**Background**

Operators of data halls need a general-purpose two-processor server that takes one unit of a 19-inch rack. It runs day and night. Technicians change drives from the cold aisle and power supplies from the hot aisle while it works. For anything else they draw it out on its rails and open it from above. It sells in the middle of the market, so cost matters as much as performance. We expect to make 20,000 a year.

**Goals**

- Two LGA 4189 processors of 270 W, 32 DDR4 modules (4 W each), three low-profile PCIe cards (15 W each) and four 2.5-inch drives, 15 mm high (8 W each).
- Two CRPS supplies of 1,300 W, either of which can carry full load alone.
- Full load in a 35 °C room with any one fan stopped: processor cases below 95 °C, exhaust air at most 20 K above the room.
- Drives and supplies change without tools, with no hand force above 30 N.
- Power button, status lamps and the state of each drive visible at the front; two network and two USB ports at the rear.

**Constraints**

- Rack to EIA-310: panel 482.6 mm wide, holes 465.1 mm apart, opening 450 mm, unit height 44.45 mm. Posts have 9.5 mm square holes and are up to 3.2 mm thick.
- Our existing slide rails take stud heads 7 mm across, at mid-height, 52, 145, 290, 502 and 712 mm behind the post face.
- At most 900 mm deep behind the post face, handles included.
- At most 18 kg with its lid.
- Closed in the rack, it stays put against a 100 N pull, without screws.
- The lid and the air ducting under it are a separate job. This design must leave room and seats for them.

---

**What the load adds up to**

1. **Power.** Processors, memory, cards and drives take 2 × 270 + 32 × 4 + 3 × 15 + 4 × 8 = 745 W. Eight fans at 20 W add 160 W, and regulators and chipset nearly 60 W. That makes about 965 W at 12 V, or 80 A, and about 1,030 W from the mains.

2. **Air.** The brief allows a rise of 20 K. I design for 15 K, because the cards breathe what the processors have heated: 965 / (1.16 × 1,005 × 15) = 0.055 m³/s, or 55 l/s.

**Fitting it into 41 mm of height**

3. **Processors side by side.** Sixteen memory slots flank each processor, at a pitch of 7.8 mm. The whole row is 421 mm wide, and the tray is 436 mm inside. Shifting the row 5 mm left leaves 12.7 mm at the right wall for cables. One processor behind the other would add a slot's length of 147 mm to a depth of 801 mm and break the 900 mm limit. The rear one would also breathe air at least 5 K warmer: 334 W in 55 l/s.

4. **Drives two high, in the middle.** Carriers 17 mm high stack at 18.4 mm. They take two of six front bays and leave four for air. Four drives abreast would leave two, which doubles the air speed there and roughly quadruples the loss. The hexagon intakes are about 52% open.

5. **Eight 40 mm fans between drives and processors.** No larger axial fan fits the height. At the rear they would need 8 × 44 = 352 mm, and only 282 mm is free between the supplies. With one stopped, seven give 7.9 l/s each, about half their free flow of 15 l/s, before making up what leaks back through the stopped one. Six fans with one stopped would have to give 11 l/s each, nearly three quarters of free flow, where little pressure is left. Foam dams close the gaps at the fan wall's ends; the right one has notches for the cables.

6. **Cards lying flat.** A low-profile card is 68.9 mm tall and cannot stand. Three risers lay the cards over the rear of the main board, between the supplies.

**Changing a drive with one hand**

7. **Lever.** A finger presses a sprung catch, and a torsion spring swings the lever out. Pulled to 35°, its toe pushes on the cage divider and moves the carrier about 4.2 mm, which unplugs the drive, as its connector engages by 3.6 mm. Closing it, the heel pulls against a window in the divider. The hand has up to 47.7 mm of leverage and the heel 9.3 mm, so 30 N gives up to about 155 N for plugging. A plain pull handle would put the whole plug force on the hand.

8. **Catch.** Its arm is moulded with the carrier frame: 12.4 mm long, 16 mm deep and 1.14 mm thick on average. Pressed 7 mm from the arm to its stop, it needs 0.2 rad × 2,300 × 2.0 / (7 × 12.4) = 11 N.

**Staying in the rack**

9. **Ear latches.** A hook passes through the lowest square hole and catches 1.6 mm behind its upper edge. The barb starts 3.5 mm behind the post face, clear of a 3.2 mm post. It lies below the pivot, so a pull closes the latch. At 50 N an ear, the shank sees about 8 MPa.

**Pressing and cooling 270 W**

10. **Heat sink.** The copper base is 78 × 113 × 4.5 mm, with four flat heat pipes to spread the heat. Its 20.5 mm aluminium fins end under the lid. The outer fins are 76 mm long, to clear the corner nuts; the middle ones run the full 113 mm.

11. **Load.** Four springs press sink and processor down with an estimated 850 N. The nuts run to a stop, so the springs set the load and not the fitter. A 2.66 mm plate of S355 under the board takes the reaction.

**Making 20,000 a year**

12. **Sheet metal.** Tray, cage, fan wall, brackets, bays and rear wall are galvanised steel DX51D, mostly 0.91 mm, from press dies. Aluminium of that gauge would sag about three times as much under the same load. Bends have an inside radius of one thickness, and ribs stiffen the floor. Countersunk rivets keep the outside flush.

13. **Shields behind the drive frames.** These are 0.3 mm stainless spring steel, bent at four thicknesses, with fingers that touch the metal above.

14. **Plastics.** Ears, carrier frames and fan caps are moulded in PC-ABS V0, with 0.6° of draft on their deep faces. Levers and ear latches carry load at a pivot and are PBT-GF30 V0. Light guides are clear PC.

15. **Heat sinks on smaller chips.** Those on posts are die-cast in A380. The plain combs are sawn from extruded 6063.

16. **Boards.** The main board needs planes for the 12 V current. It narrows to 280 mm between the supplies. Seventeen screws hold it, and 14 bumpers support it where memory is pressed in.

**Bought**

- Fans, supplies, drives, cards, processors and memory
- Connectors, regulator modules and heat pipes
- Sink nuts, holders and anti-tilt wires
- Rivets, screws, pins, clinched studs, standoffs and nuts
- The printed label on the left ear

**Assembly**

1. Press studs and standoffs into the tray. Rivet in the dividers, then the ears, the left one with its label, while the cage is still open to the anvil.
2. Rivet on intakes and cage top, and screw on the backplane.
3. Rivet in fan wall, supply bays and rear wall; glue in the foam dams.
4. Fit backing and bolster plates to the main board, then screw it into the tray.
5. Fit processors and sinks, swing the anti-tilt wires under their tabs and tighten the nuts. Lay the cables along the right wall, then press in the memory.
6. Drop in the fans, plug the cables and fit the risers with their cards.
7. Slide in supplies, then carriers with their levers open.

**Check against the brief**

The model has none of the changes named below yet: its drive carriers still have the four screws, and the main board's buses aren't routed.

- **Equipment and power button:** met. **Lamps and ports:** their light guides, light pipes and rear openings are in place; the lamps and sockets themselves belong to the boards' layouts and are to be tested there.
- **Rack:** met. Panel 482.6 mm, holes 465.1 mm apart, body 43 mm high and 438 mm wide, 443.4 mm over the rail studs in the 450 mm opening.
- **Rails:** met, with five studs a side at the given places.
- **Depth:** met, 801 mm of 900 mm, to the supply latches.
- **Mass:** met by calculation. About 13 kg, plus 0.44 × 0.67 m × 0.91 mm of steel lid at 2.1 kg, gives some 15 kg of 18 kg before the light ducting.
- **One supply alone:** met, 965 W against 1,300 W.
- **Cooling with a fan stopped:** to be tested with lid and ducting on. I estimate 58 l/s, a rise of 14 K, or 15 K with the supplies' own loss, and processor cases in the low 80s °C.
- **Change without tools:** met for supplies and for drives already in a carrier; missed for a new drive, as fitting it into a carrier takes a screwdriver. Before release the carrier pan must hold it by pegs in its side holes, on sprung tongues cut from the pan's walls, instead of four screws. The tongues' length and steel have to be worked out, so that they spring out past the drive without staying bent; their grip under the plug force is to be tested. **Under 30 N:** to be tested. The supplies have no lever, so the hand takes their whole plug force: the connector's maker must state it, and above 30 N one with lighter contacts is needed. The catch needs more force if pressed close to its arm, so its button must get a raised mark at the free end.
- **100 N pull:** met by calculation at the hook: 16 MPa with the whole pull on one ear, where PBT-GF30 bears over 100 MPa. Not shown for the ear bracket: its bend then sees 100 × 15 / 6.3 = 240 MPa, and DX51D has no guaranteed yield point, so it needs a grade such as S320GD. The screw threads in the ears are to be tested.
- **Lid:** met. Both walls have slots and a 1 mm step for it, and there is a keyhole between the middle fans. **Air ducting:** met. 2.5 mm is free above heat sinks and memory, but there alone it would lie loose. So the fan wall has a seat for it in each of the two 11 mm gaps beside the outermost fans: a pair of facing 4 mm holes, into which a tongue of the ducting snaps. No fan blows through these gaps, so the seats keep out of the air's path.
- **Day and night:** not shown; the fans' maker must state their life at full speed in 35 °C air.
- **Cost:** not costed; quotes for 20,000 a year are needed before release.

**Trade-offs and open points**

- Without lid and ducting the server must not run at full load.
- The plate under each processor clears the floor by only 0.18 mm and bows an estimated 0.3 mm, so it may touch the tray. This stays open: the floor under it must be dished down by 0.5 mm, which the unit height allows.
- The main board's memory, processor and PCIe buses still have to be routed.

**Not fit to travel in a rack**

The ears have no extra screw for transport in a rack, and no post hole is left for one: the hook takes the lowest of the three, the rail's pins the others. On the road a jolt of 1 g makes 15 kg pull with about 150 N on latches worked out for 100 N: the server could slide out onto someone. So a yellow label on the left ear reads "Remove server before moving rack", and the manual must say the same before release.

design.py (build123d, millimetres) builds the pieces and their assembly, and ends with product, the parts list, where each made piece names the folder of its shop programs. Its other words: bodies: what moves as one, the first standing still; joins: how the copies of a body hold; joints: a tree, each at 0 in the pose drawn; after: joints that move first; holds_by: the pair that keeps a setting, or hand, or load; stops: copies that meet at the end of a range; followers: pushed along until they touch; springs: their two ends; cables: drawn only; order: each copy with the way it comes from, and how far; show: about six seconds of the product at work; comes_out: pulls right out; flexes: a piece that bends as the hinge; pushed: stays until it is moved on; bends: pressed aside as the other moves; in_place: wound, tied or threaded where it sits; limbs: a latch, tab or flap that bends as part of its piece; yearly: how many are made in a year; spec: the ratings, loads, sizes and flows of such a product; tools: tool points with their payload. Part 1 of 3:

FILE: design.py
"""1U dual-socket rack server, lid and air baffle off."""
from math import cos, radians, sin, tan

from build123d import *


# Chassis. y = 0 is the face of the rack posts.
WIDTH, HEIGHT, DEPTH, MOUTH = 438, 43, 781, -3
T, THIN, THICK = 0.91, 0.61, 1.21  # sheet gauges; inside bend radii are one thickness
MID, RIM = HEIGHT / 2, HEIGHT - T
JOGGLE, JOGGLE_Z = 1, 29.5  # the walls step in for the lid's skirt
UPPER = WIDTH / 2 - JOGGLE  # outer face of a wall above the step
SEAM_Z, SKIRT_Z = 37, 32.2
LID_SLOTS, SPARE_HOLES, LOW_HOLES = (48, 166, 270, 504, 634), (120, 300, 370, 380), (605, 678, 698, 750)
STUDS = (52, 145, 290, 502, 712)
RIBS = [((190, 4, 1), (x, 205)) for x in (-103, 93)]  # length, width and height; place. One rib in two lengths
RIB_H, RIB_BAND = 2.3, ((196, -103, -1), (196, 103, -1), (100, -154, 1), (196, 0, 1), (100, 154, 1))  # two staggered lines: length, x, line
FLOOR_RIBS = ([((length, width, RIB_H), (x, y + line * (width / 2 + 3))) for width, y in ((5, 378), (3, 512)) for length, x, line in RIB_BAND]
              + [((196, 12, RIB_H), (0, y)) for y in (606, 681)])  # under the board
BRIDGE, BRIDGES, CLIPS = (16, 8, 2.5), [(x, 188) for x in (-172, -88, 170)], [(x, 181) for x in (-34, 98)]
RIVET_HOLE, RIVET_HEAD, CLINCH_HOLE, STANDOFF_HOLE, SCREW_HOLE = 3.1, 4.4, 4.2, 5.4, 3.8
M3_SEAT, SMALL_SEAT = (3.3, 4.2), (2.3, 3.2)  # hole and head of the flush screws
DRAFT, CAST_DRAFT, GRIP = 0.6, 1.3, 0.04  # grip: knurls and spring contacts are drawn as so much interference
CLINCH_R = (CLINCH_HOLE + GRIP) / 2

# Drive cage: six bays, of which the middle two hold two carriers each
BAY, CAGE_END, BACKPLANE_Y = 72.6, 112.5, 113
DIVIDERS, BAYS = [k * BAY for k in range(-2, 3)], [(k + 0.5) * BAY for k in range(-3, 3)]
FEET, FOOT_X, DRIVE_BAYS = (6, 53, 104), 5.5, BAYS[2:4]
TAB, TAB_Z, TAB_HOLE, TAB_SCREWS, END_TAB, END_SCREW = (14, 27), 17.5, 9, (8.5, 26.5), (10.5, 9), 210.5  # the backplane's tabs: length, height
GUIDES = ((3.4, 3.5, -1), (8.4, 3.5, 1), (22, 14, -1), (37.5, 14, 1), (69, 17, -1), (87.5, 17, 1))  # middle, length, side
LEVELS = (3.8, 22.2)  # undersides of the carriers
RAMPS = [((51, 10, LEVELS[0] - T), (x + 4.5, 7)) for x in DRIVE_BAYS]  # they lift the lower carriers onto their guides
SILL, SILL_AT, LIGHT_BARS, LIGHT_BAR, LIGHT_WEBS = (46, 16, 1.52), (-2, 5.5), (23.5, 28.5), (2.6, 2), (30, 85)
CAGE_RIVETS, LOCKS, KEYHOLES = (21, 100), BAYS[1::2], (-37, 58.5)
DISH, DISH_AT = (26, 10, 0.8), (-168, 64)
DISH_HOLES = [(DISH_AT[0] + x, DISH_AT[1]) for x in (-7.5, 7.5)]
INTAKE_X, INTAKE_W, INTAKE_RIVET_Y, VENT, VENT_PITCH = 145, 143.4, 7, 4.5, 5.5

# Carrier, for a 2.5-inch drive (SFF-8201)
DRIVE, DRIVE_Y = (69.85, 100.45, 15), 8
DRIVE_HOLES = [(x, DRIVE_Y + DRIVE[1] - y) for x in (-30.86, 30.86) for y in (14, 90.6)]
PLUG_X, PLUG_Z, RECEPTACLE = 4.8, THIN + 3.5, (44, 5, 8.15)
CARRIER_W, CARRIER_H, FACE, LEVER_BACK, LEVER_OVER = 71.3, 17, -8, -5, 0.3
PIVOT, PIN, SWING, LEVER_END, THROW = (27, 1), 2.5, 35, 34.5, 4.3  # throw: how far the lever moves the drive
HEEL, HEEL_Z, HEEL_H, TOE, TOE_Z = (36.8, 0.15), 10.6, 4, (35.6, -3.5), (1, 8)  # tips of the lever's cam
FRAME_SCREWS, FRAME_BACK, PILOT, PILOT_DEPTH = [(-15, 4), (15, 4)], 6.5, 1.65, 6.2
CATCH_ROOT, CATCH_SWING, CATCH_GAP = (-21.8, 6), 6, 2.3  # gap: behind the button's stop rib
SHIELD_T, SHIELD_Y, SHIELD_BEND, FINGERS = 0.3, 7.75, 4, [1 + 5.2 * (k - 3.5) for k in range(8)]  # its bend radius is in thicknesses
FRAME_Z = THIN + SHIELD_T
COILS, LEVER_WIRE, LATCH_WIRE = 4, (0.5, 1.8, 0.55, 7.5, 7.2), (0.8, 2, 0.85, 10, 3.4)  # torsion springs: wire, radius, pitch, leg, splay

# Ears: rack 19, 1U (EIA-310)
PANEL, RACK_HOLES, RACK_RISE, RACK_SQUARE = 482.6, 465.1, 31.75, 9.5
EAR_W, EAR_FACE, EAR_INSIDE, EAR_WALL = 23.3, -28, -26, 1.5
EAR_X, HOLE_X = (PANEL - EAR_W) / 2, (RACK_HOLES - PANEL + EAR_W) / 2
EAR_RIVETS, EAR_SCREW_X, EAR_SCREWS = (10, 22), 6, (5.7, 24.5)
LATCH_PIN, LATCH_SWING, FLAP_Z = (-23, 14.5), 8, 2.8
LABEL, LABEL_Z = (20, 20, 0.25), 31  # on the left ear, above its latch
HOOK_W, HOOK_Z, BARB, HOOK_WINDOW = 7, (5.3, 10.1), (3.5, 12), (2, 12.5)  # rack 19: through the U's lowest square, behind a post up to 3.2 thick
BUTTON, BUTTON_FLANGE = (5.6, 4, 3.5 - 2 * GRIP, 2.9), 7.4  # across, high, bore and its depth
BUTTONS, LAMPS, LAMP = [(-4.6, 36), (4.6, 36)], [(x, 29.2) for x in (-6, -2, 2, 6)], 1.5
PANEL_Y, PANEL_SCREW, PANEL_PLUG = -20.5, (5.8, 24.3), (0, 37)
PANEL_CABLE, BUSH_X, BUSH_NECK, NOTCH_Z = 2.4, -7.25, 3.8, RIM - 3.5

# Fans: 40 x 40 x 56, holes 32 apart
CENTRE = -5  # fans, processors and memory stand left of the cable channel
FAN, FAN_L, FAN_BORE, FAN_HOLES, FAN_HOLE, POCKET = 40, 56, 37.4, 32, 3.5, 44
FANS = (-179, -123, -79, -35, 35, 79, 123, 179)
WALL_Y, WALL_TOP, WALL_DEPTH, GUARD = 216.5, 40.5, 62.5, 34.5
CAP_W, CAP_T, LIP, PAD = POCKET - 1.4, 2, 8, (20, 5, 0.5)
DUCT_SEAT, DUCT_HOLE = (42, 33), 4  # in the gaps beside the outermost fans
FAN_Y, FAN_Z = WALL_Y + WALL_DEPTH / 2, 2 * T + FAN / 2
WALL_RIVETS = [(x, y) for x in (-151, 0, 151) for y in (10, 55)]
BRACKET_W, BRACKET_RIVETS, FOAM = 26, (18, 29), (26, 31, 2)
DAM_Y, DAM_T, LEADS = 266, 6, ((5, 26.5), (4, 17.5), (PANEL_CABLE, 9.5))  # power, data and panel cable at the right wall: across, height

# Main board
PCB, CARD_T, BOARD_T, BOARD_Z = 1.6, 1.57, 2, 4
TOP = BOARD_Z + BOARD_T
BOARD_X, BOARD_FRONT, BOARD_STEP, BOARD_NECK, BOARD_BACK = 216.5, 285, 590.5, 140, 763
BOARD_SCREWS = [(-208, 294), (-84, 300), (118, 300), (-185, 352), (8, 352), (180, 352), (-208, 556), (-138, 562), (-70, 525), (50, 525), (135, 562), (209, 556),
                (-85, 665), (70, 665), (-100, 735), (-10, 735), (85, 735)]
BUMPERS = [(x, y) for x in (-205, -170, -45, -5, 35, 160, 195) for y in (405, 470)]  # under the memory
CPU_Y, CPUS = 446.5, (CENTRE - 105.5, CENTRE + 105.5)
CPU, SOCKET, SEAT, CPU_TOP = (56.5, 77.5), (62, 84), 3, 8  # LGA 4189
SINK, BASE_T, BASE_R, FIN_H, FIN_T, FIN_PITCH = (78, 113), 4.5, 3, 20.5, 0.3, 1.5
LONG_FINS, SHORT_FINS, COVER = (26, 113), (14, 76), (72, 72, 0.25)  # count, length
POSTS, SLEEVE_HOLE, PLATE_T, FILM = [(x, y) for x in (-29.5, 29.5) for y in (-49, 49)], 8, 1.9, 0.25
BACKING, BACKING_T, BACKING_WINDOW, STUD, STUD_HEAD = (98, 113), 2.66, (24, 24), (4, 30), 5.9
PIPES, PIPE, GROOVE = [9.5 * (k - 1.5) for k in range(4)], (8, 105, 3), (8.2, 105.2)  # flattened heat pipes in the base
HOLDER_FLOOR, WIRE_Z, WIRE_REACH, CATCH_TAB = 1, 9.5, 22.9, (58, 7.8)  # the bolster's tabs: bend, rise
LOAD_SPRING = (10.6, 1.8, 12)  # outside, wire, fitted length
BASE_Z = TOP + CPU_TOP
FINS_Z, NUT_Z, BACKING_Z = BASE_Z + BASE_T, TOP + PLATE_T + 2.2, BOARD_Z - FILM - BACKING_T
NUT_SEAT = FINS_Z + HOLDER_FLOOR + LOAD_SPRING[2] - NUT_Z
NUT_THREAD = (BACKING_Z + STUD[1] - 5 - NUT_Z, NUT_SEAT + 2)  # it takes the stud's last 5 mm, over which the spring is loaded
DIMM, DIMM_Y, DIMM_PITCH, DIMM_SEAT = (133.35, 31.25, 1.4), 438, 7.8, 2  # 288-pin DIMM
DIMMS = [(cpu + s * (47 + k * DIMM_PITCH), k % 2) for cpu in CPUS for s in (-1, 1) for k in range(8)]
MEMORY_VRS, MEMORY_VR = [(CENTRE + x, 329) for x in (-170, -38, 38, 170)], (57, 8, 14)
CPU_VRS, CPU_VR = [(x - 9, 363) for x in CPUS], (67, 10, 24)
VR_H, VR_POST, VR_TAP, MODULE_H, GAP_PAD = 4, 6.5, 7.5, 2.8, (40, 8, 1.5)  # the pad is squeezed by a fifth
SWITCH_SINKS, SWITCH_SINK = [(-178, 538), (150, 540)], (20, 20, 26)
CHIPSET_AT, CHIPSET_SINK, CHIP_H = (65, 640), (38, 38, 12), 2.5
HEADERS = [(CENTRE + x + POCKET / 2, 292) for x in FANS]
POWER_AT, CELL_AT, PANEL_HEADER, DATA_AT, UPRIGHT_AT, LOCKING_AT = (187, 539), (22, 572), (209, 314), (207, 533), (-208, 535), (45, 557)
CABLE_PORTS, WHITE_HEADERS = [(x, 343) for x in (-147, -128, 68, 87)] + [(-105, 578), (-45, 585), (136, 578), (168, 556)], [(-22, 545), (-203, 316)]
GUARD_SCREWS, GUARD_Z = (335, 490), 36.3

# Bodies of what is soldered on: across, along, high
CORE_MODULE, MEMORY_MODULE, RAIL_MODULE, CHIPSET = (50, 10, MODULE_H), (40, 8, MODULE_H), (16, 16, CHIP_H), (30, 30, CHIP_H)
FAN_HEADER, POWER_HEADER, SIGNAL_HEADER, WHITE_HEADER, CABLE_PORT = (10, 6, 9), (12, 28, 19), (8, 18, 9), (18, 8, 9), (14, 17, 10)
DIMM_SLOT, CELL_HOLDER, NARROW_PLUG, WIDE_PLUG = (6.5, DIMM[0] + 14, 5), (23, 6.5, 15), (12, 10, 22), (24, 10, 21)
DATA_PORT, UPRIGHT, LOCKING = (10, 24, 10), (13, 4, 22), (6, 24, 4)

# Backplane, seen from the rear
PLUGS_Z, NARROW_PLUGS, WIDE_PLUGS = 35.5, (174, 67, -41, -130, -201), (128, -6, -156)
PLUG_FLOOR, LONG_HEADER, LONG_HEADER_X = BACKPLANE_Y + BOARD_T + 14, (50, 9, 9), -87
BACKPLANE_SCREWS = [(-x - TAB_HOLE, z) for x in DIVIDERS for z in TAB_SCREWS] + [(x, PLUGS_Z) for x in (-END_SCREW, END_SCREW)]

# Risers, for low-profile PCIe cards; their y counts from the rear wall
REAR, RISERS, RISER_W, STEM, RISER_FRONT, HOOK = 765, ((-138.5, 1), (-52.5, 1), (119, -1)), 85, 35, -176, (47, 52, 13)
RISER_X, RISER_POSTS, RISER_POST_Z, RAIL_RIVETS = 10, (-155, -25), 30, (-140, -40)
RISER_RIB, RISER_RIB_AT = (104, 16, 0.8), (17, -96)
CARD, CARD_Z, CARD_H, SLOT_Y, SLOT_L, SLOT_H, SLOT_SEAT, KEY = (68.9, 167.65), 31, 17, -90, 89, 11, 3.4, 30
CARD_LINE = 5  # the card's board lies so far from its middle
EDGE_X, RISER_SLOTS = RISER_X + CARD_T + SLOT_SEAT, [(x + s * (RISER_X + CARD_T / 2), REAR + SLOT_Y) for x, s in RISERS]
CARD_BRACKET, CARD_TAB, CARD_SCREW_Y = (79.2, 18.42, 0.86), 67.2, 5.5  # PCIe low-profile bracket; its tab counts from the edge of the fingers
SEAT_X, CARD_WINDOW, WINDOW_X = EDGE_X + CARD_TAB, (66.5, 14.8), 43.75
REAR_RIVETS, REAR_TABS, REAR_VENT, REAR_PITCH = (-120, -40, 40, 120), (9, 34.5), 4.9, 5.9
PORTS = ((-111, 16.5, 14.6), (-87, 16.5, 14.6), (-21, 15, 7.5), (3, 15, 7.5))  # x, width, height
JACK_Y = BOARD_BACK - 8.6
JACK_PEGS = [(x + s * 5.715, JACK_Y) for x, w, h in PORTS[:2] for s in (-1, 1)]  # RJ45

# Supplies: CRPS
PSU, PSU_X, PSU_Y, PSU_CARD = (73.5, 185, 40), 179.2, 593, (65, 11.5, 8.5)  # card: width, length, height
BAY_HALF, ROOF_Y, BAY_FOOT, BAY_RIVETS, BAY_SEAM = 37, 708, 42.5, (602, 678, 750), (756, 775)
BAY_SIDE = PSU_X - BAY_HALF - T
LEAF_ROOT, LEAF_Z, BARB_Y, BARB_PLAY, LEAF_SWING = (-36.1, 142), 24, 181, 0.7, 2.6  # play: room behind the barb, for the main board's float

CUT = Mode.SUBTRACT


def level(z):
    return Plane.XY.offset(z)


def front(y):
    return Plane.XZ.offset(-y)


def back(y):
    return Plane((0, y, 0), (-1, 0, 0), (0, 1, 0))


def side(x):
    return Plane.YZ.offset(x)


def toward(at, way):
    return Plane(at, z_dir=way).location


def half(size, middle=0):
    return middle - size / 2, middle + size / 2


def block(x, y, z, mode=Mode.ADD):
    """A box between two values on each axis."""
    with Locations(Pos(*[sum(span) / 2 for span in (x, y, z)])):
        Box(*[abs(b - a) for a, b in (x, y, z)], mode=mode)


def strip(plane, path, width, t=T, bend=1):
    """Bent sheet: path is its middle line on the plane, which halves its width."""
    with BuildSketch(plane) as section:
        with BuildLine():
            FilletPolyline(*path, radius=(bend + 0.5) * t)
        trace(line_width=t)
    extrude(section.sketch, width / 2, dir=plane.z_dir, both=True)


def holes(plane, points, d, reach=3):
    with Locations(*[plane * Pos(*p) for p in points]):
        Cylinder(d / 2, 2 * reach, mode=CUT)


def pilots(plane, points):
    """Cored holes for screws that cut their own thread."""
    with BuildSketch(plane) as mouths:
        with Locations(*points):
            Circle(PILOT / 2)
    extrude(mouths.sketch, PILOT_DEPTH, taper=DRAFT, mode=CUT)


def countersinks(places, hole=RIVET_HOLE, head=RIVET_HEAD):
    with Locations(*places):
        Cylinder(hole / 2, 2.6, mode=CUT)
        Cone(hole / 2, head / 2, (head - hole) / 2, align=(Align.CENTER, Align.CENTER, Align.MAX), mode=CUT)


def emboss(plane, size, r):
    """A rib that rises from the plane, with flanks at 45 degrees."""
    length, width, height = size
    for sink, mode in ((0, Mode.ADD), (T, CUT)):
        with BuildSketch(plane.offset(-sink)) as foot:
            RectangleRounded(length + 2 * height, width + 2 * height, r + height)
        extrude(foot.sketch, height, taper=45, mode=mode)


def turned(*profile):
    with BuildPart() as piece:
        with BuildSketch(Plane.XZ):
            Polygon(*profile, align=None)
        revolve()
    return piece.part


def plate(width, length, t, r):
    with BuildPart() as piece:
        with BuildSketch():
            RectangleRounded(width, length, r)
        extrude(amount=t)
    return piece.part


def hexagon(flats, height):
    with BuildPart() as piece:
        with BuildSketch():
            RegularPolygon(flats / 2, 6, major_radius=False)
        extrude(amount=height)
    return piece.part


# Where the countersunk heads of the rivets lie
DOWN, UP, SIDES = (0, 0, -1), (0, 0, 1), (-1, 1)
AT_DIVIDERS = [toward((x + FOOT_X, y, 0), DOWN) for x in DIVIDERS for y in FEET[::2]]
AT_INTAKES = [toward((s * INTAKE_X + x, INTAKE_RIVET_Y, 0), DOWN) for s in SIDES for x in half(BAY)]
AT_FAN_WALL = [toward((CENTRE + x, WALL_Y + y, 0), DOWN) for x, y in WALL_RIVETS]
AT_BAYS = [toward((s * (PSU_X - BAY_FOOT), y, 0), DOWN) for s in SIDES for y in BAY_RIVETS]
AT_REAR = [toward((x, REAR + 7, 0), DOWN) for x in REAR_RIVETS]
AT_EARS = [toward((s * WIDTH / 2, y, MID), (s, 0, 0)) for s in SIDES for y in EAR_RIVETS]
AT_CAGE_SIDES = [toward((s * UPPER, y, SEAM_Z), (s, 0, 0)) for s in SIDES for y in CAGE_RIVETS]
AT_CAGE_TOP = [toward((x + FOOT_X, y, HEIGHT), UP) for x in DIVIDERS for y in FEET]
AT_BAY_SEAMS = [toward((s * (UPPER - 2 * T), y, SEAM_Z), (-s, 0, 0)) for s in SIDES for y in BAY_SEAM]
AT_SEAM_TAILS = [toward((s * UPPER, y, SEAM_Z), (s, 0, 0)) for s in SIDES for y in BAY_SEAM]
AT_REAR_ENDS = [toward((s * (BAY_SIDE + T), REAR + 9, z), (s, 0, 0)) for s in SIDES for z in REAR_TABS]
AT_BRACKET = [toward((CENTRE, WALL_Y, z), (0, -1, 0)) for z in BRACKET_RIVETS]
AT_RAIL = [toward((RISERS[2][0] + T, REAR + y, RISER_POST_Z), (1, 0, 0)) for y in RAIL_RIVETS]
AT_GUARD = [toward((UPPER, y, GUARD_Z), (1, 0, 0)) for y in GUARD_SCREWS]
RIVETS = AT_DIVIDERS + AT_INTAKES + AT_FAN_WALL + AT_BAYS + AT_REAR + AT_CAGE_SIDES + AT_CAGE_TOP + AT_REAR_ENDS + AT_BRACKET + AT_RAIL


def make_tray():
    wall, start = (WIDTH - T) / 2, 1.5
    right = [(wall, T / 2), (wall, JOGGLE_Z), (wall - JOGGLE, JOGGLE_Z + 2), (wall - JOGGLE, RIM)]
    length, width, rise = BRIDGE
    with BuildPart() as tray:
        strip(front((MOUTH + DEPTH) / 2), [(-x, z) for x, z in right[::-1]] + right, DEPTH - MOUTH)
        for s in SIDES:
            block(half(6, s * WIDTH / 2), (MOUTH, start), (0, HEIGHT), CUT)
        with BuildSketch(Plane.YZ):
            with Locations(*[(y, RIM) for y in LID_SLOTS]):
                Polygon((0, 1), (0, -2.6), (-6, -2.6), (-6, -6), (6, -6), (6, 1), align=None)
            with Locations((start, RIM)):
                Rectangle(25, 2 * (RIM - NOTCH_Z))  # the panel cable comes in here
            with Locations(*[(y, SEAM_Z) for y in SPARE_HOLES], *[(y, MID) for y in LOW_HOLES]):
                Circle(RIVET_HOLE / 2)
            with Locations(*[(y, MID) for y in STUDS]):
                Circle(CLINCH_HOLE / 2)
        extrude(amount=WIDTH, both=True, mode=CUT)
        holes(Plane.XY, BOARD_SCREWS, STANDOFF_HOLE)
        countersinks(AT_DIVIDERS + AT_INTAKES + AT_FAN_WALL + AT_BAYS + AT_REAR + AT_EARS + AT_CAGE_SIDES + AT_SEAM_TAILS)
        countersinks(AT_GUARD, *M3_SEAT)
        for size, at in RIBS + FLOOR_RIBS + RAMPS:
            emboss(Plane((*at, T)), size, 1)
        for x, y in BRIDGES:  # for cable ties
            for z, mode in ((T, Mode.ADD), (0, CUT)):
                with BuildSketch(Plane((x, y, z), (0, 1, 0), (1, 0, 0))):
                    Trapezoid(length, rise, 45, align=(Align.CENTER, Align.MIN))
                extrude(amount=width / 2, both=True, mode=mode)
    return tray.part

def make_cage_top():
    edge, z, start = UPPER - 1.5 * T, HEIGHT - T / 2, 15
    with BuildPart() as top:
        strip(front((start + CAGE_END) / 2), [(-edge, SKIRT_Z), (-edge, z), (edge, z), (edge, SKIRT_Z)], CAGE_END - start)
        block(half(2 * edge - 4), (MOUTH, start), (RIM, HEIGHT))
        for s in SIDES:  # tabs for the ends of the backplane
            block(half(5, s * edge), (CAGE_END - 2.5, CAGE_END), (0, HEIGHT), CUT)
            strip(level(PLUGS_Z), [(s * edge, FEET[2]), (s * edge, BACKPLANE_Y - T / 2), (s * (edge - END_TAB[0]), BACKPLANE_Y - T / 2)], END_TAB[1])
        holes(back(BACKPLANE_Y), BACKPLANE_SCREWS[-2:], CLINCH_HOLE)
        holes(Plane.YZ, [(y, SEAM_Z) for y in CAGE_RIVETS], RIVET_HOLE, WIDTH)
        countersinks(AT_CAGE_TOP)
        emboss(Plane((*DISH_AT, RIM), (1, 0, 0), DOWN), DISH, DISH[1] / 2 - 0.1)
        with BuildSketch(level(RIM)):
            for y, size in ((42, (8, 9)), (10, (2, 6)), (0, (24, 2))):
                with Locations(*[(x - 17, y) for x in BAYS]):
                    RectangleRounded(*size, 0.5)
            with Locations(*[(x + 13, 0) for x in BAYS]), GridLocations(5, 0, 6, 1):
                Rectangle(2.5, 2)
            with Locations(*[(x, 18) for x in LOCKS]):  # spring tongues
                Polygon((-7, -10), (6, -10), (6, -8.5), (-2, -8.5), (-2, 8.5), (6, 8.5), (6, 10), (-7, 10), align=None)
                with Locations((2.5, -3)):
                    Circle(1.5)
            with Locations(*[(x, 6.5) for x in KEYHOLES]):
                Circle(3.5)
                with Locations((0, 5)):
                    SlotOverall(10, 4, 90)
            with Locations((DISH_AT[0], 34)):
                Polygon((-20, -6), (-14, -6), (-14, 6.5), (16.5, 6.5), (16.5, -6), (18, -6), (18, 8), (-20, 8), align=None)
                with Locations((-4, -2)):
                    RectangleRounded(14, 8, 0.5)
            with Locations(*DISH_HOLES, (-102, 84)):
                Circle(DISH[1] / 4)
            with Locations((-183, 6), (-155, 6), *[(-210, y) for y in FEET]):
                Circle(1.5)
        extrude(amount=2, both=True, mode=CUT)
    return top.part


def make_sill():  # the upper carrier's fingers press on it
    return plate(*SILL, 1)

def make_light_guide():  # a bar for each drive of a bay, from its lamps on the backplane to the mouth
    (width, height), end = LIGHT_BAR, BACKPLANE_Y - 1.1
    with BuildPart() as guide:
        with BuildSketch(*[side(x) for x in LIGHT_BARS]):
            Polygon((MOUTH, 0), (MOUTH, -height), (end - 3, -height), (end, -height - 1), (end, 0), align=None)
        extrude(amount=width / 2, both=True)
        for y in LIGHT_WEBS:
            block(LIGHT_BARS, half(12, y), (-1.2, 0))
    return guide.part


def make_divider():
    low, high, lip = LEVELS[0] + 1.8, LEVELS[1] + CARRIER_H - 1.4, 4.2
    with BuildPart() as divider:
        block(half(T), (MOUTH + 1, FEET[2] + 6), (low, high))
        for y in FEET:
            strip(front(y), [(FOOT_X + 5, 1.5 * T), (0, 1.5 * T), (0, RIM - T / 2), (FOOT_X + 5, RIM - T / 2)], 12)
        holes(Plane.XY, [(FOOT_X, y) for y in FEET], RIVET_HOLE, HEIGHT)
        for y, length, s in GUIDES:
            block(half(2), half(length + 3, y), (LEVELS[1] - 3, LEVELS[1] + 4), CUT)
            lips = ((LEVELS[1] - 3, LEVELS[1] - T / 2), (low, LEVELS[0] - T / 2), (high, LEVELS[1] + CARRIER_H + 0.9))
            for root, z in lips if y > 2 * FEET[0] else lips[:1]:  # at the mouth, ramp and sill stand for the outer two
                strip(front(y), [(0, root), (0, z), (s * lip, z)], length)
        for z in LEVELS:  # the lever's heel bears on the front edge
            block(half(2), (HEEL[1] - 0.05, HEEL[1] + 7.5), half(HEEL_H + 1.4, z + HEEL_Z), CUT)
        strip(level(TAB_Z), [(0, FEET[2] + 5), (0, BACKPLANE_Y - T / 2), (TAB[0], BACKPLANE_Y - T / 2)], TAB[1])
        holes(front(BACKPLANE_Y), [(TAB_HOLE, z) for z in TAB_SCREWS], CLINCH_HOLE)
    return divider.part


def make_intake():
    y, vent = MOUTH + T / 2, hexagon(VENT, 2)
    with BuildPart() as intake:
        block(half(INTAKE_W), half(T, y), (1.2, RIM - 0.3))
        for x in half(BAY):
            for z in (T, RIM):
                block(half(33, x), half(2, y), half(4.6, z), CUT)
            strip(side(x), [(INTAKE_RIVET_Y + 6, 1.5 * T), (y, 1.5 * T), (y, RIM - T / 2), (3, RIM - T / 2)], 30)
        holes(Plane.XY, [(x, INTAKE_RIVET_Y) for x in half(BAY)], RIVET_HOLE)
        with Locations(front(y + 1) * Pos(0, MID)), HexLocations(VENT_PITCH / 2, 29, 6):
            add(vent, mode=CUT)
    return intake.part


def make_ear_bracket(s):
    leg = WIDTH / 2 - T - THICK / 2 - EAR_X
    with BuildPart() as bracket:
        strip(level(16), [(s * leg, EAR_RIVETS[1] + 6), (s * leg, -THICK / 2), (0, -THICK / 2)], 26, THICK)
        with BuildSketch(Plane.XZ):
            with Locations((s * 0.8, MID)):
                RectangleRounded(EAR_W - 1.6, HEIGHT, 1)
        extrude(amount=THICK)
        holes(Plane.XZ, [(s * HOLE_X, z) for z in (MID, MID + RACK_RISE / 2)], 6.5)  # rack 19: 465.1 across, 31.75 high; for the rail's pins
        block(half(RACK_SQUARE, s * HOLE_X), half(4), HOOK_WINDOW, CUT)
        if s > 0:  # the panel cable's bush is laid in from the edge
            with BuildSketch(Plane.XZ):
                with Locations((BUSH_X - 2, SEAM_Z)):
                    SlotCenterToCenter(4, BUSH_NECK)
            extrude(amount=THICK, mode=CUT)
        countersinks([toward((-s * EAR_SCREW_X, 0, z), (0, 1, 0)) for z in EAR_SCREWS], *SMALL_SEAT)
        holes(side(s * leg), [(y, MID) for y in EAR_RIVETS], RIVET_HOLE)
    return bracket.part


def make_ear(s):
    inner, depth = EAR_W - 2 * EAR_WALL, -THICK - EAR_INSIDE
    with BuildPart() as ear:
        with BuildSketch(front(-THICK)):
            with Locations((0, MID)):
                RectangleRounded(EAR_W, HEIGHT, 0.8)
        extrude(amount=-THICK - EAR_FACE, taper=DRAFT)
        with BuildSketch(front(-THICK)):
            with Locations((0, MID)):
                Rectangle(inner, HEIGHT - 2 * EAR_WALL)
        extrude(amount=depth, taper=DRAFT, mode=CUT)
        block(half(inner - 0.6), (EAR_FACE - 1, EAR_INSIDE), (1.8, 19.9), CUT)  # the latch fills this opening
        with BuildSketch(back(EAR_INSIDE)):  # shelf for the latch's spring
            with Locations((s * (inner / 2 - 4), LATCH_PIN[1] - 3.8)):
                Rectangle(9, 1.85)
        extrude(amount=depth, taper=DRAFT)
        with BuildSketch(back(EAR_INSIDE)):  # screw bosses
            with Locations(*[(s * EAR_SCREW_X, z) for z in EAR_SCREWS]):
                Circle(2.4)
                with Locations((s * 3, 0)):
                    Rectangle(2.8, 1.6)
        extrude(amount=depth, taper=DRAFT)
        pilots(front(-THICK), [(-s * EAR_SCREW_X, z) for z in EAR_SCREWS])
        holes(Plane.YZ, [LATCH_PIN], PIN, EAR_W)
        if s > 0:
            with BuildSketch(back(EAR_INSIDE)):
                with Locations((-PANEL_SCREW[0], PANEL_SCREW[1])):
                    Circle(2.2)
            extrude(amount=PANEL_Y - EAR_INSIDE, taper=DRAFT)
            holes(front(PANEL_Y), [PANEL_SCREW], 1.7, 5.5)
            holes(front(EAR_FACE), BUTTONS, 6.2, 2)
            holes(front(EAR_FACE), LAMPS, LAMP, 2)
    return ear.part


def make_ear_latch(s):
    (y, z), (low, high), (barb, crest), parting = LATCH_PIN, HOOK_Z, BARB, side(HOLE_X)
    with BuildPart() as latch:
        for x in half(19):
            with BuildSketch(parting):  # lip, flap and the shelf that the spring lifts
                Polygon((-35, FLAP_Z), (EAR_INSIDE, FLAP_Z), (EAR_INSIDE, z + 2.9), (-11, z + 2.9), (-11, 19), (EAR_FACE, 19), (EAR_FACE, 5.2), (-35, 4.4), align=None)
            extrude(amount=x - HOLE_X, taper=DRAFT)
        for x in (-4, 9.3):  # hub
            with BuildSketch(parting):
                with Locations((y - 0.5, z + 0.6)):
                    RectangleRounded(6.2, 6.2, 2)
            extrude(amount=x - HOLE_X, taper=DRAFT)
        with BuildSketch(parting) as hook:  # the barb lies under the pivot, so that a pull shuts the latch; its nose rides under the post's edge
            Polygon((y, z - 1.5), (-8, low), (barb + 7, low), (barb + 7, low + 2), (barb + 1.5, crest), (barb, crest), (barb, high), (-6, high), (y + 4, z + 3.5), (y, z + 3.5), align=None)
            fillet(hook.vertices().filter_by_position(Axis.X, -9, -5), 6)
        extrude(amount=HOOK_W / 2, both=True, taper=DRAFT)
        holes(Plane.YZ, [LATCH_PIN], PIN + 0.2, EAR_W)
    return latch.part if s > 0 else mirror(latch.part, Plane.YZ)


def make_button():
    d, height, bore, depth = BUTTON
    with BuildPart() as button:
        with BuildSketch():
            Circle(d / 2)
        extrude(amount=height, taper=DRAFT)
        fillet(button.edges().sort_by(Axis.Z)[-1], 0.5)
        Cylinder(BUTTON_FLANGE / 2, 1, align=(Align.CENTER, Align.CENTER, Align.MIN))  # keeps it in the ear
        holes(Plane.XY, [(0, 0)], bore, depth)
    return button.part


def make_panel_board():
    with BuildPart() as board:
        with BuildSketch() as outline:
            Polygon((-9.6, 27.7), (2.2, 27.7), (2.2, 21), (9.6, 21), (9.6, 41.1), (-9.6, 41.1), align=None)
            fillet(outline.vertices(), 0.5)
        extrude(amount=PCB)
        holes(Plane.XY, [PANEL_SCREW], 2.4)
    return board.part


def make_carrier_pan():
    wall, start, end, nose = (CARRIER_W - THIN) / 2, 9.5, DRIVE_Y + DRIVE[1] + 0.15, BACKPLANE_Y - 1.4
    with BuildPart() as pan:
        strip(front((start + end) / 2), [(-wall, CARRIER_H), (-wall, THIN / 2), (wall, THIN / 2), (wall, CARRIER_H)], end - start, THIN)
        for s in SIDES:  # the nose leads in: ski tips on the floor, tongues on the walls
            strip(side(s * 32), [(end - 3, THIN / 2), (end + 0.6, THIN / 2), (nose, 2.2)], 3.2, THIN)
            strip(level(CARRIER_H - 7), [(s * wall, end - 3), (s * wall, end + 0.6), (s * (wall - 1.2), nose)], 14, THIN)
        with BuildSketch(Plane.YZ):
            Polygon((end + 0.9, CARRIER_H), (nose + 1, CARRIER_H - 2.4), (nose + 1, CARRIER_H), align=None)
        extrude(amount=CARRIER_W, both=True, mode=CUT)
        with BuildSketch():
            Polygon((-33.7, start), (-33.7, LEVER_BACK + 0.3), (28.7, LEVER_BACK + 0.3), (33.7, LEVER_BACK + 3.8), (33.7, start), align=None)
        extrude(amount=THIN)
        with BuildSketch():
            with Locations((0, 57)):
                RectangleRounded(44, 66, 4)
        extrude(amount=THIN, mode=CUT)
        holes(Plane.XY, [PIVOT], PIN + 0.1)
        countersinks([toward((*p, 0), DOWN) for p in DRIVE_HOLES], *M3_SEAT)
        countersinks([toward((*p, 0), DOWN) for p in FRAME_SCREWS], *SMALL_SEAT)
    return pan.part


def make_shield():
    """Closes the bay behind the frame. Its foot is screwed to the pan; its fingers are drawn 0.3 into the steel above."""
    foot = THIN + SHIELD_T / 2
    with BuildPart() as shield:
        block(half(CARRIER_W - 0.4), half(SHIELD_T, SHIELD_Y), (2.3, 16))
        strip(Plane.YZ, [(SHIELD_Y, 3), (SHIELD_Y, foot), (1.2, foot)], 38, SHIELD_T, SHIELD_BEND)
        for x in FINGERS:
            strip(side(x), [(SHIELD_Y, 15), (SHIELD_Y, 17.4), (0.5, 18.6), (-1.3, 17.7)], 2.5, SHIELD_T, SHIELD_BEND)
        with Locations((0, SHIELD_Y, 9.1)), Locations(Plane.XZ), GridLocations(4.2, 4, 16, 3):
            Box(3.5, 3.3, 1, mode=CUT)
        holes(Plane.XY, FRAME_SCREWS, SMALL_SEAT[0])
    return shield.part


def make_carrier_frame():
    edge, (x, y), roof, inner = CARRIER_W / 2 - 0.2, CATCH_ROOT, level(CARRIER_H), FACE + 1.6
    knee, slope = PIVOT[0] + (PIVOT[1] - LEVER_BACK) * tan(radians(SWING / 2)), tan(radians(SWING))
    corner, boss = (edge, LEVER_BACK + (edge - knee) * slope), FRAME_SCREWS[0][0]
    with BuildPart() as frame:
        with BuildSketch(roof) as outline:  # the lever stops on the front edge when shut, on the slant when open
            Polygon((x, FRAME_BACK), (x, y), (x + 3, y), (x + 3, LEVER_BACK), (knee, LEVER_BACK), corner, (edge, FRAME_BACK), align=None)
            fillet(outline.vertices().sort_by_distance((knee, LEVER_BACK, 0))[0], 7)
            Polygon((-edge, y), (x + 3, y), (x + 3, FRAME_BACK), (x + 2, y + 1.5), (-edge, y + 1.5), align=None)
        extrude(amount=-1.3)
        with BuildSketch(roof):  # back wall, which runs on into the left boss, ribs and bosses
            Polygon((-edge, y), (x + 1.8, y), (x + 3, y - 1.2), (boss, y - 1.2), (boss, FRAME_BACK), (x + 3, FRAME_BACK), (x + 2, y + 1.5), (-edge, y + 1.5), align=None)
            with Locations((0, FRAME_BACK - 2)), GridLocations(6, 0, 4, 1):
                Rectangle(1.3, 4)
            with Locations((PIVOT[0] - 8.4, FRAME_BACK - 1.3)):
                Rectangle(5.2, 2.6)
            with Locations(*FRAME_SCREWS):
                Circle(2.3)
        extrude(amount=FRAME_Z - CARRIER_H, taper=DRAFT)
        with BuildSketch(roof):  # button on its spring arm, with the lever's hook
            Polygon((x - 0.65, y + 1), (x - 0.65, inner), (-32.7, inner), (-32.7, y - CATCH_GAP), (-34, y - CATCH_GAP), (-34, FACE), (x + 0.75, FACE), (x + 2, FACE + 1.25), (x + 2, inner),
                    (x + 0.65, inner), (x + 0.65, y + 1), align=None)
        extrude(amount=1 - CARRIER_H, taper=DRAFT)
        with BuildSketch(roof):  # the pin's boss, its rib that pushes the drive home, and the open stop
            with Locations(PIVOT):
                Circle(3.2)
                Rectangle(2, y + 1.5 - PIVOT[1], align=(Align.CENTER, Align.MIN))
            Polygon(PIVOT, (knee + 2.5, LEVER_BACK + 2.5 * slope), corner, (edge, PIVOT[1] + 1.5), align=None)
        extrude(amount=-4, taper=DRAFT)
        pilots(level(FRAME_Z), FRAME_SCREWS)
        holes(Plane.XY, [PIVOT], PIN, 20)
    return frame.part


def make_lever():
    """Shutting, its heel draws the drive home by the divider's window; opening, its toe pushes it out by the divider's front edge."""
    tip, z, hub, rear = CATCH_ROOT[0] + 1.1, (-LEVER_OVER, CARRIER_H + LEVER_OVER), PIVOT[0] - 3.3, PIVOT[1] + 3.3
    with BuildPart() as lever:
        block((tip + 1.3, LEVER_END), (FACE, LEVER_BACK), z)
        block((tip, LEVER_END), (FACE + 1.9, LEVER_BACK), z)
        with Locations(front(LEVER_BACK) * Pos(1, CARRIER_H / 2)), HexLocations(2.1, 10, 3):
            add(hexagon(3.2, 4), mode=CUT)
        block(half(1.5, PIVOT[0] - 6.9), (LEVER_BACK, PIVOT[1] - 3), (1, 9))  # the spring bears on this rib
        with BuildSketch(back(LEVER_BACK)):  # lugs, heel and toe
            with Locations((-PIVOT[0], 2.2)):
                Rectangle(6.6, 2.5)
        extrude(amount=rear - LEVER_BACK, taper=DRAFT)
        for y, shift, height in ((LEVER_BACK, 0, HEEL_H + 0.2), (HEEL[1], 0.1, HEEL_H)):
            with BuildSketch(front(y)):
                with Locations(((hub + LEVER_END) / 2 + shift, HEEL_Z)):
                    Rectangle(LEVER_END - hub, height)
        loft()
        with BuildSketch(back(HEEL[1])):
            with Locations((-(hub + 0.1 + HEEL[0]) / 2, HEEL_Z)):
                Rectangle(HEEL[0] - hub - 0.1, HEEL_H)
        extrude(amount=rear - HEEL[1], taper=DRAFT)
        with BuildSketch(level(HEEL_Z)):
            Polygon((HEEL[0], HEEL[1] + 1.3), (HEEL[0], rear), (PIVOT[0] + 1, rear), align=None)
        extrude(amount=HEEL_H, both=True, mode=CUT)
        with BuildSketch(level(TOE_Z[0])):
            Polygon((PIVOT[0] + 3, LEVER_BACK), (LEVER_END, LEVER_BACK), (TOE[0], TOE[1] - 0.3), TOE, (PIVOT[0] + 3, TOE[1]), align=None)
        extrude(amount=TOE_Z[1] - TOE_Z[0])
        holes(Plane.XY, [PIVOT], PIN + 0.2, 20)
    return lever.part


def coil_angle(spring):
    return 360 * COILS + 180 - 2 * spring[4]


def spring_leg(spring, s):
    """Root and way of a leg of a torsion spring: s = -1 is the lower one."""
    wire, r, pitch, leg, splay = spring
    a = radians(splay)
    return Vector(r * sin(a), s * r * cos(a), (s + 1) / 2 * pitch * coil_angle(spring) / 360), Vector(-cos(a), s * sin(a), 0)


def spring_tip(spring, s):
    root, way = spring_leg(spring, s)
    return root + spring[3] * way


def make_torsion_spring(size):
    (wire, r, pitch, leg, splay), height = size, spring_tip(size, 1).Z
    with BuildPart() as spring:
        with Locations((0, 0, height / 2)):
            Cylinder(r + wire / 2 + 0.01, height + wire + 0.02)
            Cylinder(r - wire / 2 - 0.01, 2 * height, mode=CUT)
        with Locations(*[toward(*spring_leg(size, s)) for s in SIDES]):
            Cylinder(wire / 2, leg, align=(Align.CENTER, Align.CENTER, Align.MIN))
    return spring.part


def make_backplane():
    with BuildPart() as board:
        with BuildSketch():
            with Locations((0, MID + 0.55)):
                RectangleRounded(WIDTH - 9, 39.5, 1)
            with Locations(*[(-x - 5.5, 17.3) for x in BAYS if x not in DRIVE_BAYS and x < BAYS[-1]]):  # air windows
                RectangleRounded(54, 23, 2, mode=CUT)
            with Locations((-BAYS[-1] - 2.5, 17.3)):
                RectangleRounded(48, 23, 2, mode=CUT)
            with Locations(*[(-x - 5.5, 17) for x in DRIVE_BAYS]), GridLocations(31, 0, 2, 1):
                RectangleRounded(23, 9, 2, mode=CUT)
        extrude(amount=BOARD_T)
        holes(Plane.XY, BACKPLANE_SCREWS, SCREW_HOLE)
    return board.part


def make_fan_wall():
    edge, floor, end, (start, stop) = FANS[-1] + POCKET / 2, 1.5 * T, WALL_DEPTH - T / 2, (9.5, 49.5)
    with BuildPart() as spoke:
        with BuildSketch():
            with BuildLine():
                RadiusArc((4, 0), Vector(GUARD / 2 + 1, 0).rotate(Axis.Z, -60), 20)
            trace(line_width=1.8)
        extrude(amount=T)
    with BuildPart() as guard:  # the three openings between ring and spokes
        with BuildSketch():
            Circle(GUARD / 2)
            Circle(5, mode=CUT)
            Circle(3)
        extrude(amount=T)
        with PolarLocations(0, 3):
            add(spoke.part, mode=CUT)
    with BuildPart() as wall:
        strip(Plane.YZ, [(T / 2, WALL_TOP), (T / 2, floor), (end, floor), (end, 7)], 2 * edge - 6)
        for s in SIDES:
            strip(front((start + stop) / 2), [(s * (edge - 4), floor), (s * edge, floor), (s * edge, 38)], stop - start)
            for fan, turn in zip(FANS[4:], (1, 1, 1, -1)):  # each partition is bent up out of its fan's floor
                x, way = s * (fan + turn * POCKET / 2), s * turn
                block((x - way * 0.01, x + way * 2.5), (start, stop), (0, 3), CUT)
                block((x + way * 2.5, x - way * 37), (start - 1.5, stop + 1.5), (0, 3), CUT)
                strip(front((start + stop) / 2), [(x + way * 2.5, floor), (x, floor), (x, 38)], stop - start)
            block(half(16, s * WALL_RIVETS[-1][0]), half(4), (WALL_TOP - 1.2, HEIGHT), CUT)
            strip(side(s * WALL_RIVETS[-1][0]), [(T / 2, 38), (T / 2, RIM - T / 2), (-9, RIM - T / 2)], 13)  # the lid rests on this tab
            holes(front(0), [(s * (fan + turn * POCKET / 2), z) for fan, turn in zip(FANS[4:], (1, 1, 1, -1)) for z in (10, 26)], 2.5)
            holes(side(s * WALL_RIVETS[-1][0]), [DUCT_SEAT], DUCT_HOLE, 8)  # a tongue of the air ducting snaps in here
        with Locations(*[front(T) * Pos(x, FAN_Z) for x in FANS]):
            add(guard.part, mode=CUT)
        holes(Plane.XY, WALL_RIVETS, RIVET_HOLE)
        countersinks([Pos(-CENTRE, -WALL_Y) * at for at in AT_BRACKET])
    return wall.part


def make_centre_bracket():
    wall, z, start, end = (BRACKET_W - T) / 2, RIM - T / 2, 4, 42
    with BuildPart() as bracket:
        strip(front((start + end) / 2), [(-wall, 2 * T), (-wall, z), (wall, z), (wall, 2 * T)], end - start)
        block(half(BRACKET_W - 4), (end, end + 7.5), (RIM - T, RIM))
        strip(Plane.YZ, [(1.5 * T, BRACKET_RIVETS[0] - 6), (1.5 * T, z), (start, z)], BRACKET_W - 6)
        holes(front(T), [(0, z) for z in BRACKET_RIVETS], RIVET_HOLE)
        with BuildSketch(level(RIM)):
            with Locations((0, 10)):
                RectangleRounded(11, 10, 1)
            with Locations((0, 35)):  # keyhole for the lid's pin
                Circle(3.5)
                with Locations((0, 4)):
                    SlotOverall(9, 4, 90)
            with Locations((-7, 21), (6, 40)):
                Circle(1.2)
        extrude(amount=-T, mode=CUT)
    return bracket.part

def make_fan_cap():
    """Pressed onto each end of a fan. y is up; the fan lies below z = 0."""
    with BuildPart() as cap:
        with BuildSketch():
            RectangleRounded(CAP_W, FAN, 0.5)
            Circle(FAN_BORE / 2 - 0.2, mode=CUT)
            with Locations(*[(x, 13.5) for x in half(CAP_W)]):
                Rectangle(4, 6, mode=CUT)  # for the lead
        extrude(amount=CAP_T)
        chamfer(cap.edges().group_by(Axis.Z)[-1].sort_by(Axis.Y)[0], 0.45)
        with BuildSketch(level(CAP_T)):
            with Locations((0, FAN / 2 - 0.6)):
                Rectangle(CAP_W - 1, 1.2)
        extrude(amount=LIP, taper=DRAFT)
        with BuildSketch():  # wings and pegs
            with GridLocations(CAP_W - 1.25, 0, 2, 1):
                Rectangle(1.25, 18)
        extrude(amount=-12, taper=DRAFT)
        with BuildSketch():  # each peg has four ribs, which crush in the fan's hole
            with GridLocations(FAN_HOLES, FAN_HOLES, 2, 2):
                Circle(FAN_HOLE / 2 - 0.15)
                with PolarLocations(FAN_HOLE / 2 - 0.3, 4):
                    Circle(0.4)
        extrude(amount=-3)
    return cap.part


def make_fan_pad():
    return plate(*PAD, 2)


def make_foam_pad():
    return plate(*FOAM, 1)


def make_air_dam(s):
    """Foam that shuts the channel between the fan wall's end and the tray; x and y are the server's x and z."""
    inner, outer = CENTRE + s * (FANS[-1] + (POCKET + T) / 2), s * (WIDTH / 2 - T)
    with BuildPart() as dam:
        with BuildSketch():
            Polygon(*[(inner, T), (outer - s, T), (outer, T + 1), (outer, JOGGLE_Z), (outer - s * JOGGLE, JOGGLE_Z + 2), (outer - s * JOGGLE, RIM), (inner, RIM)][::s], align=None)
            for d, z in LEADS if s > 0 else ():
                with Locations((outer, z)):
                    SlotOverall(2 * max(d, 3), max(d, 3), mode=CUT)
        extrude(amount=DAM_T)
    return dam.part


def make_cable_guard():
    with BuildPart() as guard:
        strip(front(sum(GUARD_SCREWS) / 2), [(-T / 2, SKIRT_Z), (-T / 2, RIM - T / 2), (-10, RIM - T / 2)], GUARD_SCREWS[1] - GUARD_SCREWS[0] + 14)
        holes(Plane.YZ, [(y, GUARD_Z) for y in GUARD_SCREWS], CLINCH_HOLE)
    return guard.part


def vr_screws(size):
    return half(size[0] - VR_POST)


SINK_SCREWS = [(x + dx, y) for places, size in ((MEMORY_VRS, MEMORY_VR), (CPU_VRS, CPU_VR)) for x, y in places for dx in vr_screws(size)]
SINK_POSTS = [(cpu + x, CPU_Y + y) for cpu in CPUS for x, y in POSTS]

def make_main_board(pegs=JACK_PEGS):
    right = [(BOARD_X, BOARD_FRONT), (BOARD_X, BOARD_STEP), (BOARD_NECK, BOARD_STEP), (BOARD_NECK, BOARD_BACK)]
    with BuildPart() as board:
        with BuildSketch() as outline:
            Polygon(*right, *[(-x, y) for x, y in right[::-1]], align=None)
            fillet(outline.vertices(), 2)
        extrude(amount=BOARD_T)
        holes(Plane.XY, BOARD_SCREWS, SCREW_HOLE)
        holes(Plane.XY, SINK_SCREWS, 3.2)
        holes(Plane.XY, SINK_POSTS, 4.3)
        if pegs:
            holes(Plane.XY, pegs, 3.25)
    return board.part


def make_socket_plate(size, t, window, hole):  # backing plate, its film and the bolster plate
    with BuildPart() as piece:
        with BuildSketch():
            RectangleRounded(*size, 4)
            RectangleRounded(*window, 2, mode=CUT)
        extrude(amount=t)
        holes(Plane.XY, POSTS, hole)
    return piece.part


def make_backing_plate():
    with BuildPart() as backing:
        add(make_socket_plate(BACKING, BACKING_T, BACKING_WINDOW, STUD[0]))
        chamfer(backing.edges().group_by(Axis.Z)[0].filter_by(lambda edge: edge.is_closed), (STUD_HEAD - STUD[0]) / 2)  # for the studs' heads
    return backing.part


def make_backing_film():
    return make_socket_plate(BACKING, FILM, BACKING_WINDOW, 4.5)


def make_bolster_plate():
    (bend, rise), z = CATCH_TAB, PLATE_T / 2
    with BuildPart() as bolster:
        add(make_socket_plate(SINK, PLATE_T, (SOCKET[0] + 2, SOCKET[1] + 2), 4.5))
        for x, y in POSTS:  # the anti-tilt wires swing under these tabs
            s = 1 if y > 0 else -1
            strip(side(x), [(s * (bend - 4), z), (s * bend, z), (s * (bend + rise), z + rise)], 10, PLATE_T)
    return bolster.part


def make_sink_base():
    with BuildPart() as base:
        add(plate(*SINK, BASE_T, BASE_R))
        holes(Plane.XY, POSTS, SLEEVE_HOLE, BASE_T)
        with BuildSketch(level(BASE_T)):
            with Locations(*[(x, 0) for x in PIPES]):
                SlotOverall(*GROOVE[::-1], 90)
        extrude(amount=-PIPE[2], mode=CUT)
    return base.part


def stack_width(fins):
    return (fins[0] - 1) * FIN_PITCH + FIN_T


def make_fins(fins):
    """Zipped plates in x, y, stacked along z; their flanges close top and bottom."""
    count, length = fins
    with BuildPart() as stack:
        block(half(length), (0, FIN_H), (0, stack_width(fins)))
        with Locations(*[(0, FIN_H / 2, k * FIN_PITCH + (FIN_PITCH + FIN_T) / 2) for k in range(count - 1)]):
            Box(length, FIN_H - 2 * FIN_T, FIN_PITCH - FIN_T, mode=CUT)
    return stack.part


def make_sink_cover():
    return plate(*COVER, 2)


def make_load_spring():
    outer, wire, length = LOAD_SPRING
    return turned((outer / 2 - wire, 0), (outer / 2, 0), (outer / 2, length), (outer / 2 - wire, length))


def make_regulator_sink(size, low, drilled):
    """Bridges a regulator module on two tapped posts; the middle fins end at low."""
    width, depth, height = size
    pitch, deck = 3.8, VR_H + 2.5
    count = int((width - 2 * VR_POST - 2) / pitch)
    fins, posts = [(k - (count - 1) / 2) * pitch for k in range(count)], [(x, 0) for x in vr_screws(size)]
    with BuildPart() as sink:
        block(half(width), half(depth), (VR_H, deck))
        for start, end in ((VR_H, 0), (deck, height)):
            with BuildSketch(level(start)):
                with Locations(*posts):
                    Rectangle(VR_POST, depth)
            extrude(amount=end - start, taper=CAST_DRAFT)
        for x in fins:
            with BuildSketch(level(deck)):
                with Locations((x, 0)):
                    Rectangle(1.9, depth)
            extrude(amount=(low if abs(x) < 16 else height) - deck, taper=CAST_DRAFT)
        if drilled:
            holes(Plane.XY, posts, 2.5, drilled)
            holes(Plane.XY, posts, 3, VR_TAP)
    return sink.part


def make_memory_vr_sink(drilled=MEMORY_VR[2]):
    return make_regulator_sink(MEMORY_VR, MEMORY_VR[2], drilled)


def make_cpu_vr_sink(drilled=VR_TAP + 2):
    return make_regulator_sink(CPU_VR, 11, drilled)


def make_comb_sink(size, count):
    width, length, height = size
    with BuildPart() as sink:
        block(half(width), half(length), (0, 2.5))
        with Locations((0, 0, height / 2)), GridLocations((width - 1.2) / (count - 1), 0, count, 1):
            Box(1.2, length, height)
    return sink.part


def make_switch_sink():
    return make_comb_sink(SWITCH_SINK, 5)


def make_chipset_sink():
    return make_comb_sink(CHIPSET_SINK, 10)


def make_riser_bracket(s):
    """s = 1 holds its card to the right, s = -1 to the left."""
    z, (hook_x, hook_w, hook_y), root, end = RIM - T / 2, HOOK, 3, -4
    with BuildPart() as bracket:
        strip(front((RISER_FRONT + end) / 2), [(T / 2, 20), (T / 2, z), (root, z)], end - RISER_FRONT)
        with BuildSketch(level(RIM)) as top:
            Polygon((root, RISER_FRONT), (STEM, RISER_FRONT), (STEM, -55), (RISER_W, -25), (RISER_W, 0), (SEAT_X - 4, 0), (SEAT_X - 4, hook_y - 3), (root, hook_y - 3), align=None)
            fillet(top.vertices().filter_by(lambda v: v.X == STEM), 6)
            if s < 0:
                Polygon((10, RISER_FRONT), (10, -239), (21, -239), (21, -214), (28, -211), (28, -203), (22, -196), (22, RISER_FRONT), align=None)
            with Locations((STEM / 2, -20.5)):
                RectangleRounded(18, 27, 3, mode=CUT)  # finger hole
            with Locations(*[(33 + 5 * i, -3 - 5 * j) for i in range(10) for j in range(6) if 3 * i + 5 * j < 42]):
                Rectangle(3.5, 3.5, mode=CUT)
            with Locations((17, -163) if s > 0 else (16, -187)):
                Circle(2.5, mode=CUT)
                if s > 0:
                    with Locations((0, -4.5)):
                        SlotOverall(9, 2.2, 90, mode=CUT)
        extrude(amount=-T)
        strip(side(hook_x), [(hook_y - 3, z), (hook_y, z), (hook_y, 36)], hook_w)
        # The card's bracket is screwed to one tab, and its toe lies between the other and the rear wall
        strip(front(CARD_SCREW_Y), [(SEAT_X - 6, z), (SEAT_X - T / 2, z), (SEAT_X - T / 2, CARD_Z - 6)], 2 * (hook_y - 3 - CARD_SCREW_Y))
        holes(side(SEAT_X), [(CARD_SCREW_Y, CARD_Z)], CLINCH_HOLE)
        strip(level(CARD_Z), [(T / 2, end - 2), (T / 2, -1.6), (8.5, -1.6)], 10)
        with BuildSketch(Plane.YZ):  # the tongue that it is lifted by
            with Locations((RISER_FRONT - 17, 30)):
                SlotOverall(54, 15)
                with Locations((-3, 0)), GridLocations(6, 6, 6, 2):
                    Rectangle(4, 3.5, mode=CUT)
        extrude(amount=T)
        holes(Plane.YZ, [(y, RISER_POST_Z) for y in RISER_POSTS], CLINCH_HOLE)
        if s > 0:
            emboss(Plane((*RISER_RIB_AT, RIM - T), (0, 1, 0), DOWN), RISER_RIB, 3)
        else:
            holes(Plane.YZ, [(y, RISER_POST_Z) for y in RAIL_RIVETS], RIVET_HOLE)
    return bracket.part if s > 0 else mirror(bracket.part, Plane.YZ)


def make_riser_rail():
    with BuildPart() as rail:
        strip(front(-132.5), [(T / 2, 24), (T / 2, RIM - T / 2), (19, RIM - T / 2)], 215)
        countersinks([toward((T, y, RISER_POST_Z), (1, 0, 0)) for y in RAIL_RIVETS])
    return rail.part


def make_riser_board(s):
    """Seen from the card; x runs along the server."""
    start, shoulder, foot = (-165 if s > 0 else -232), TOP + SLOT_H + 0.5, TOP + SLOT_SEAT
    a, b = half(SLOT_L - 4, SLOT_Y)
    with BuildPart() as board:
        with BuildSketch() as outline:
            Polygon(*[(s * x, y) for x, y in ((start, shoulder), (a, shoulder), (a, foot), (b, foot), (b, shoulder), (-15, shoulder), (-15, 40), (start, 40))[::s]], align=None)
            fillet(outline.vertices(), 0.5)
            with Locations((s * (SLOT_Y + KEY), foot)):
                SlotOverall(16.8, 1.9, 90, mode=CUT)
        extrude(amount=CARD_T)
        holes(Plane.XY, [(s * y, RISER_POST_Z) for y in RISER_POSTS], 3.2)
    return board.part
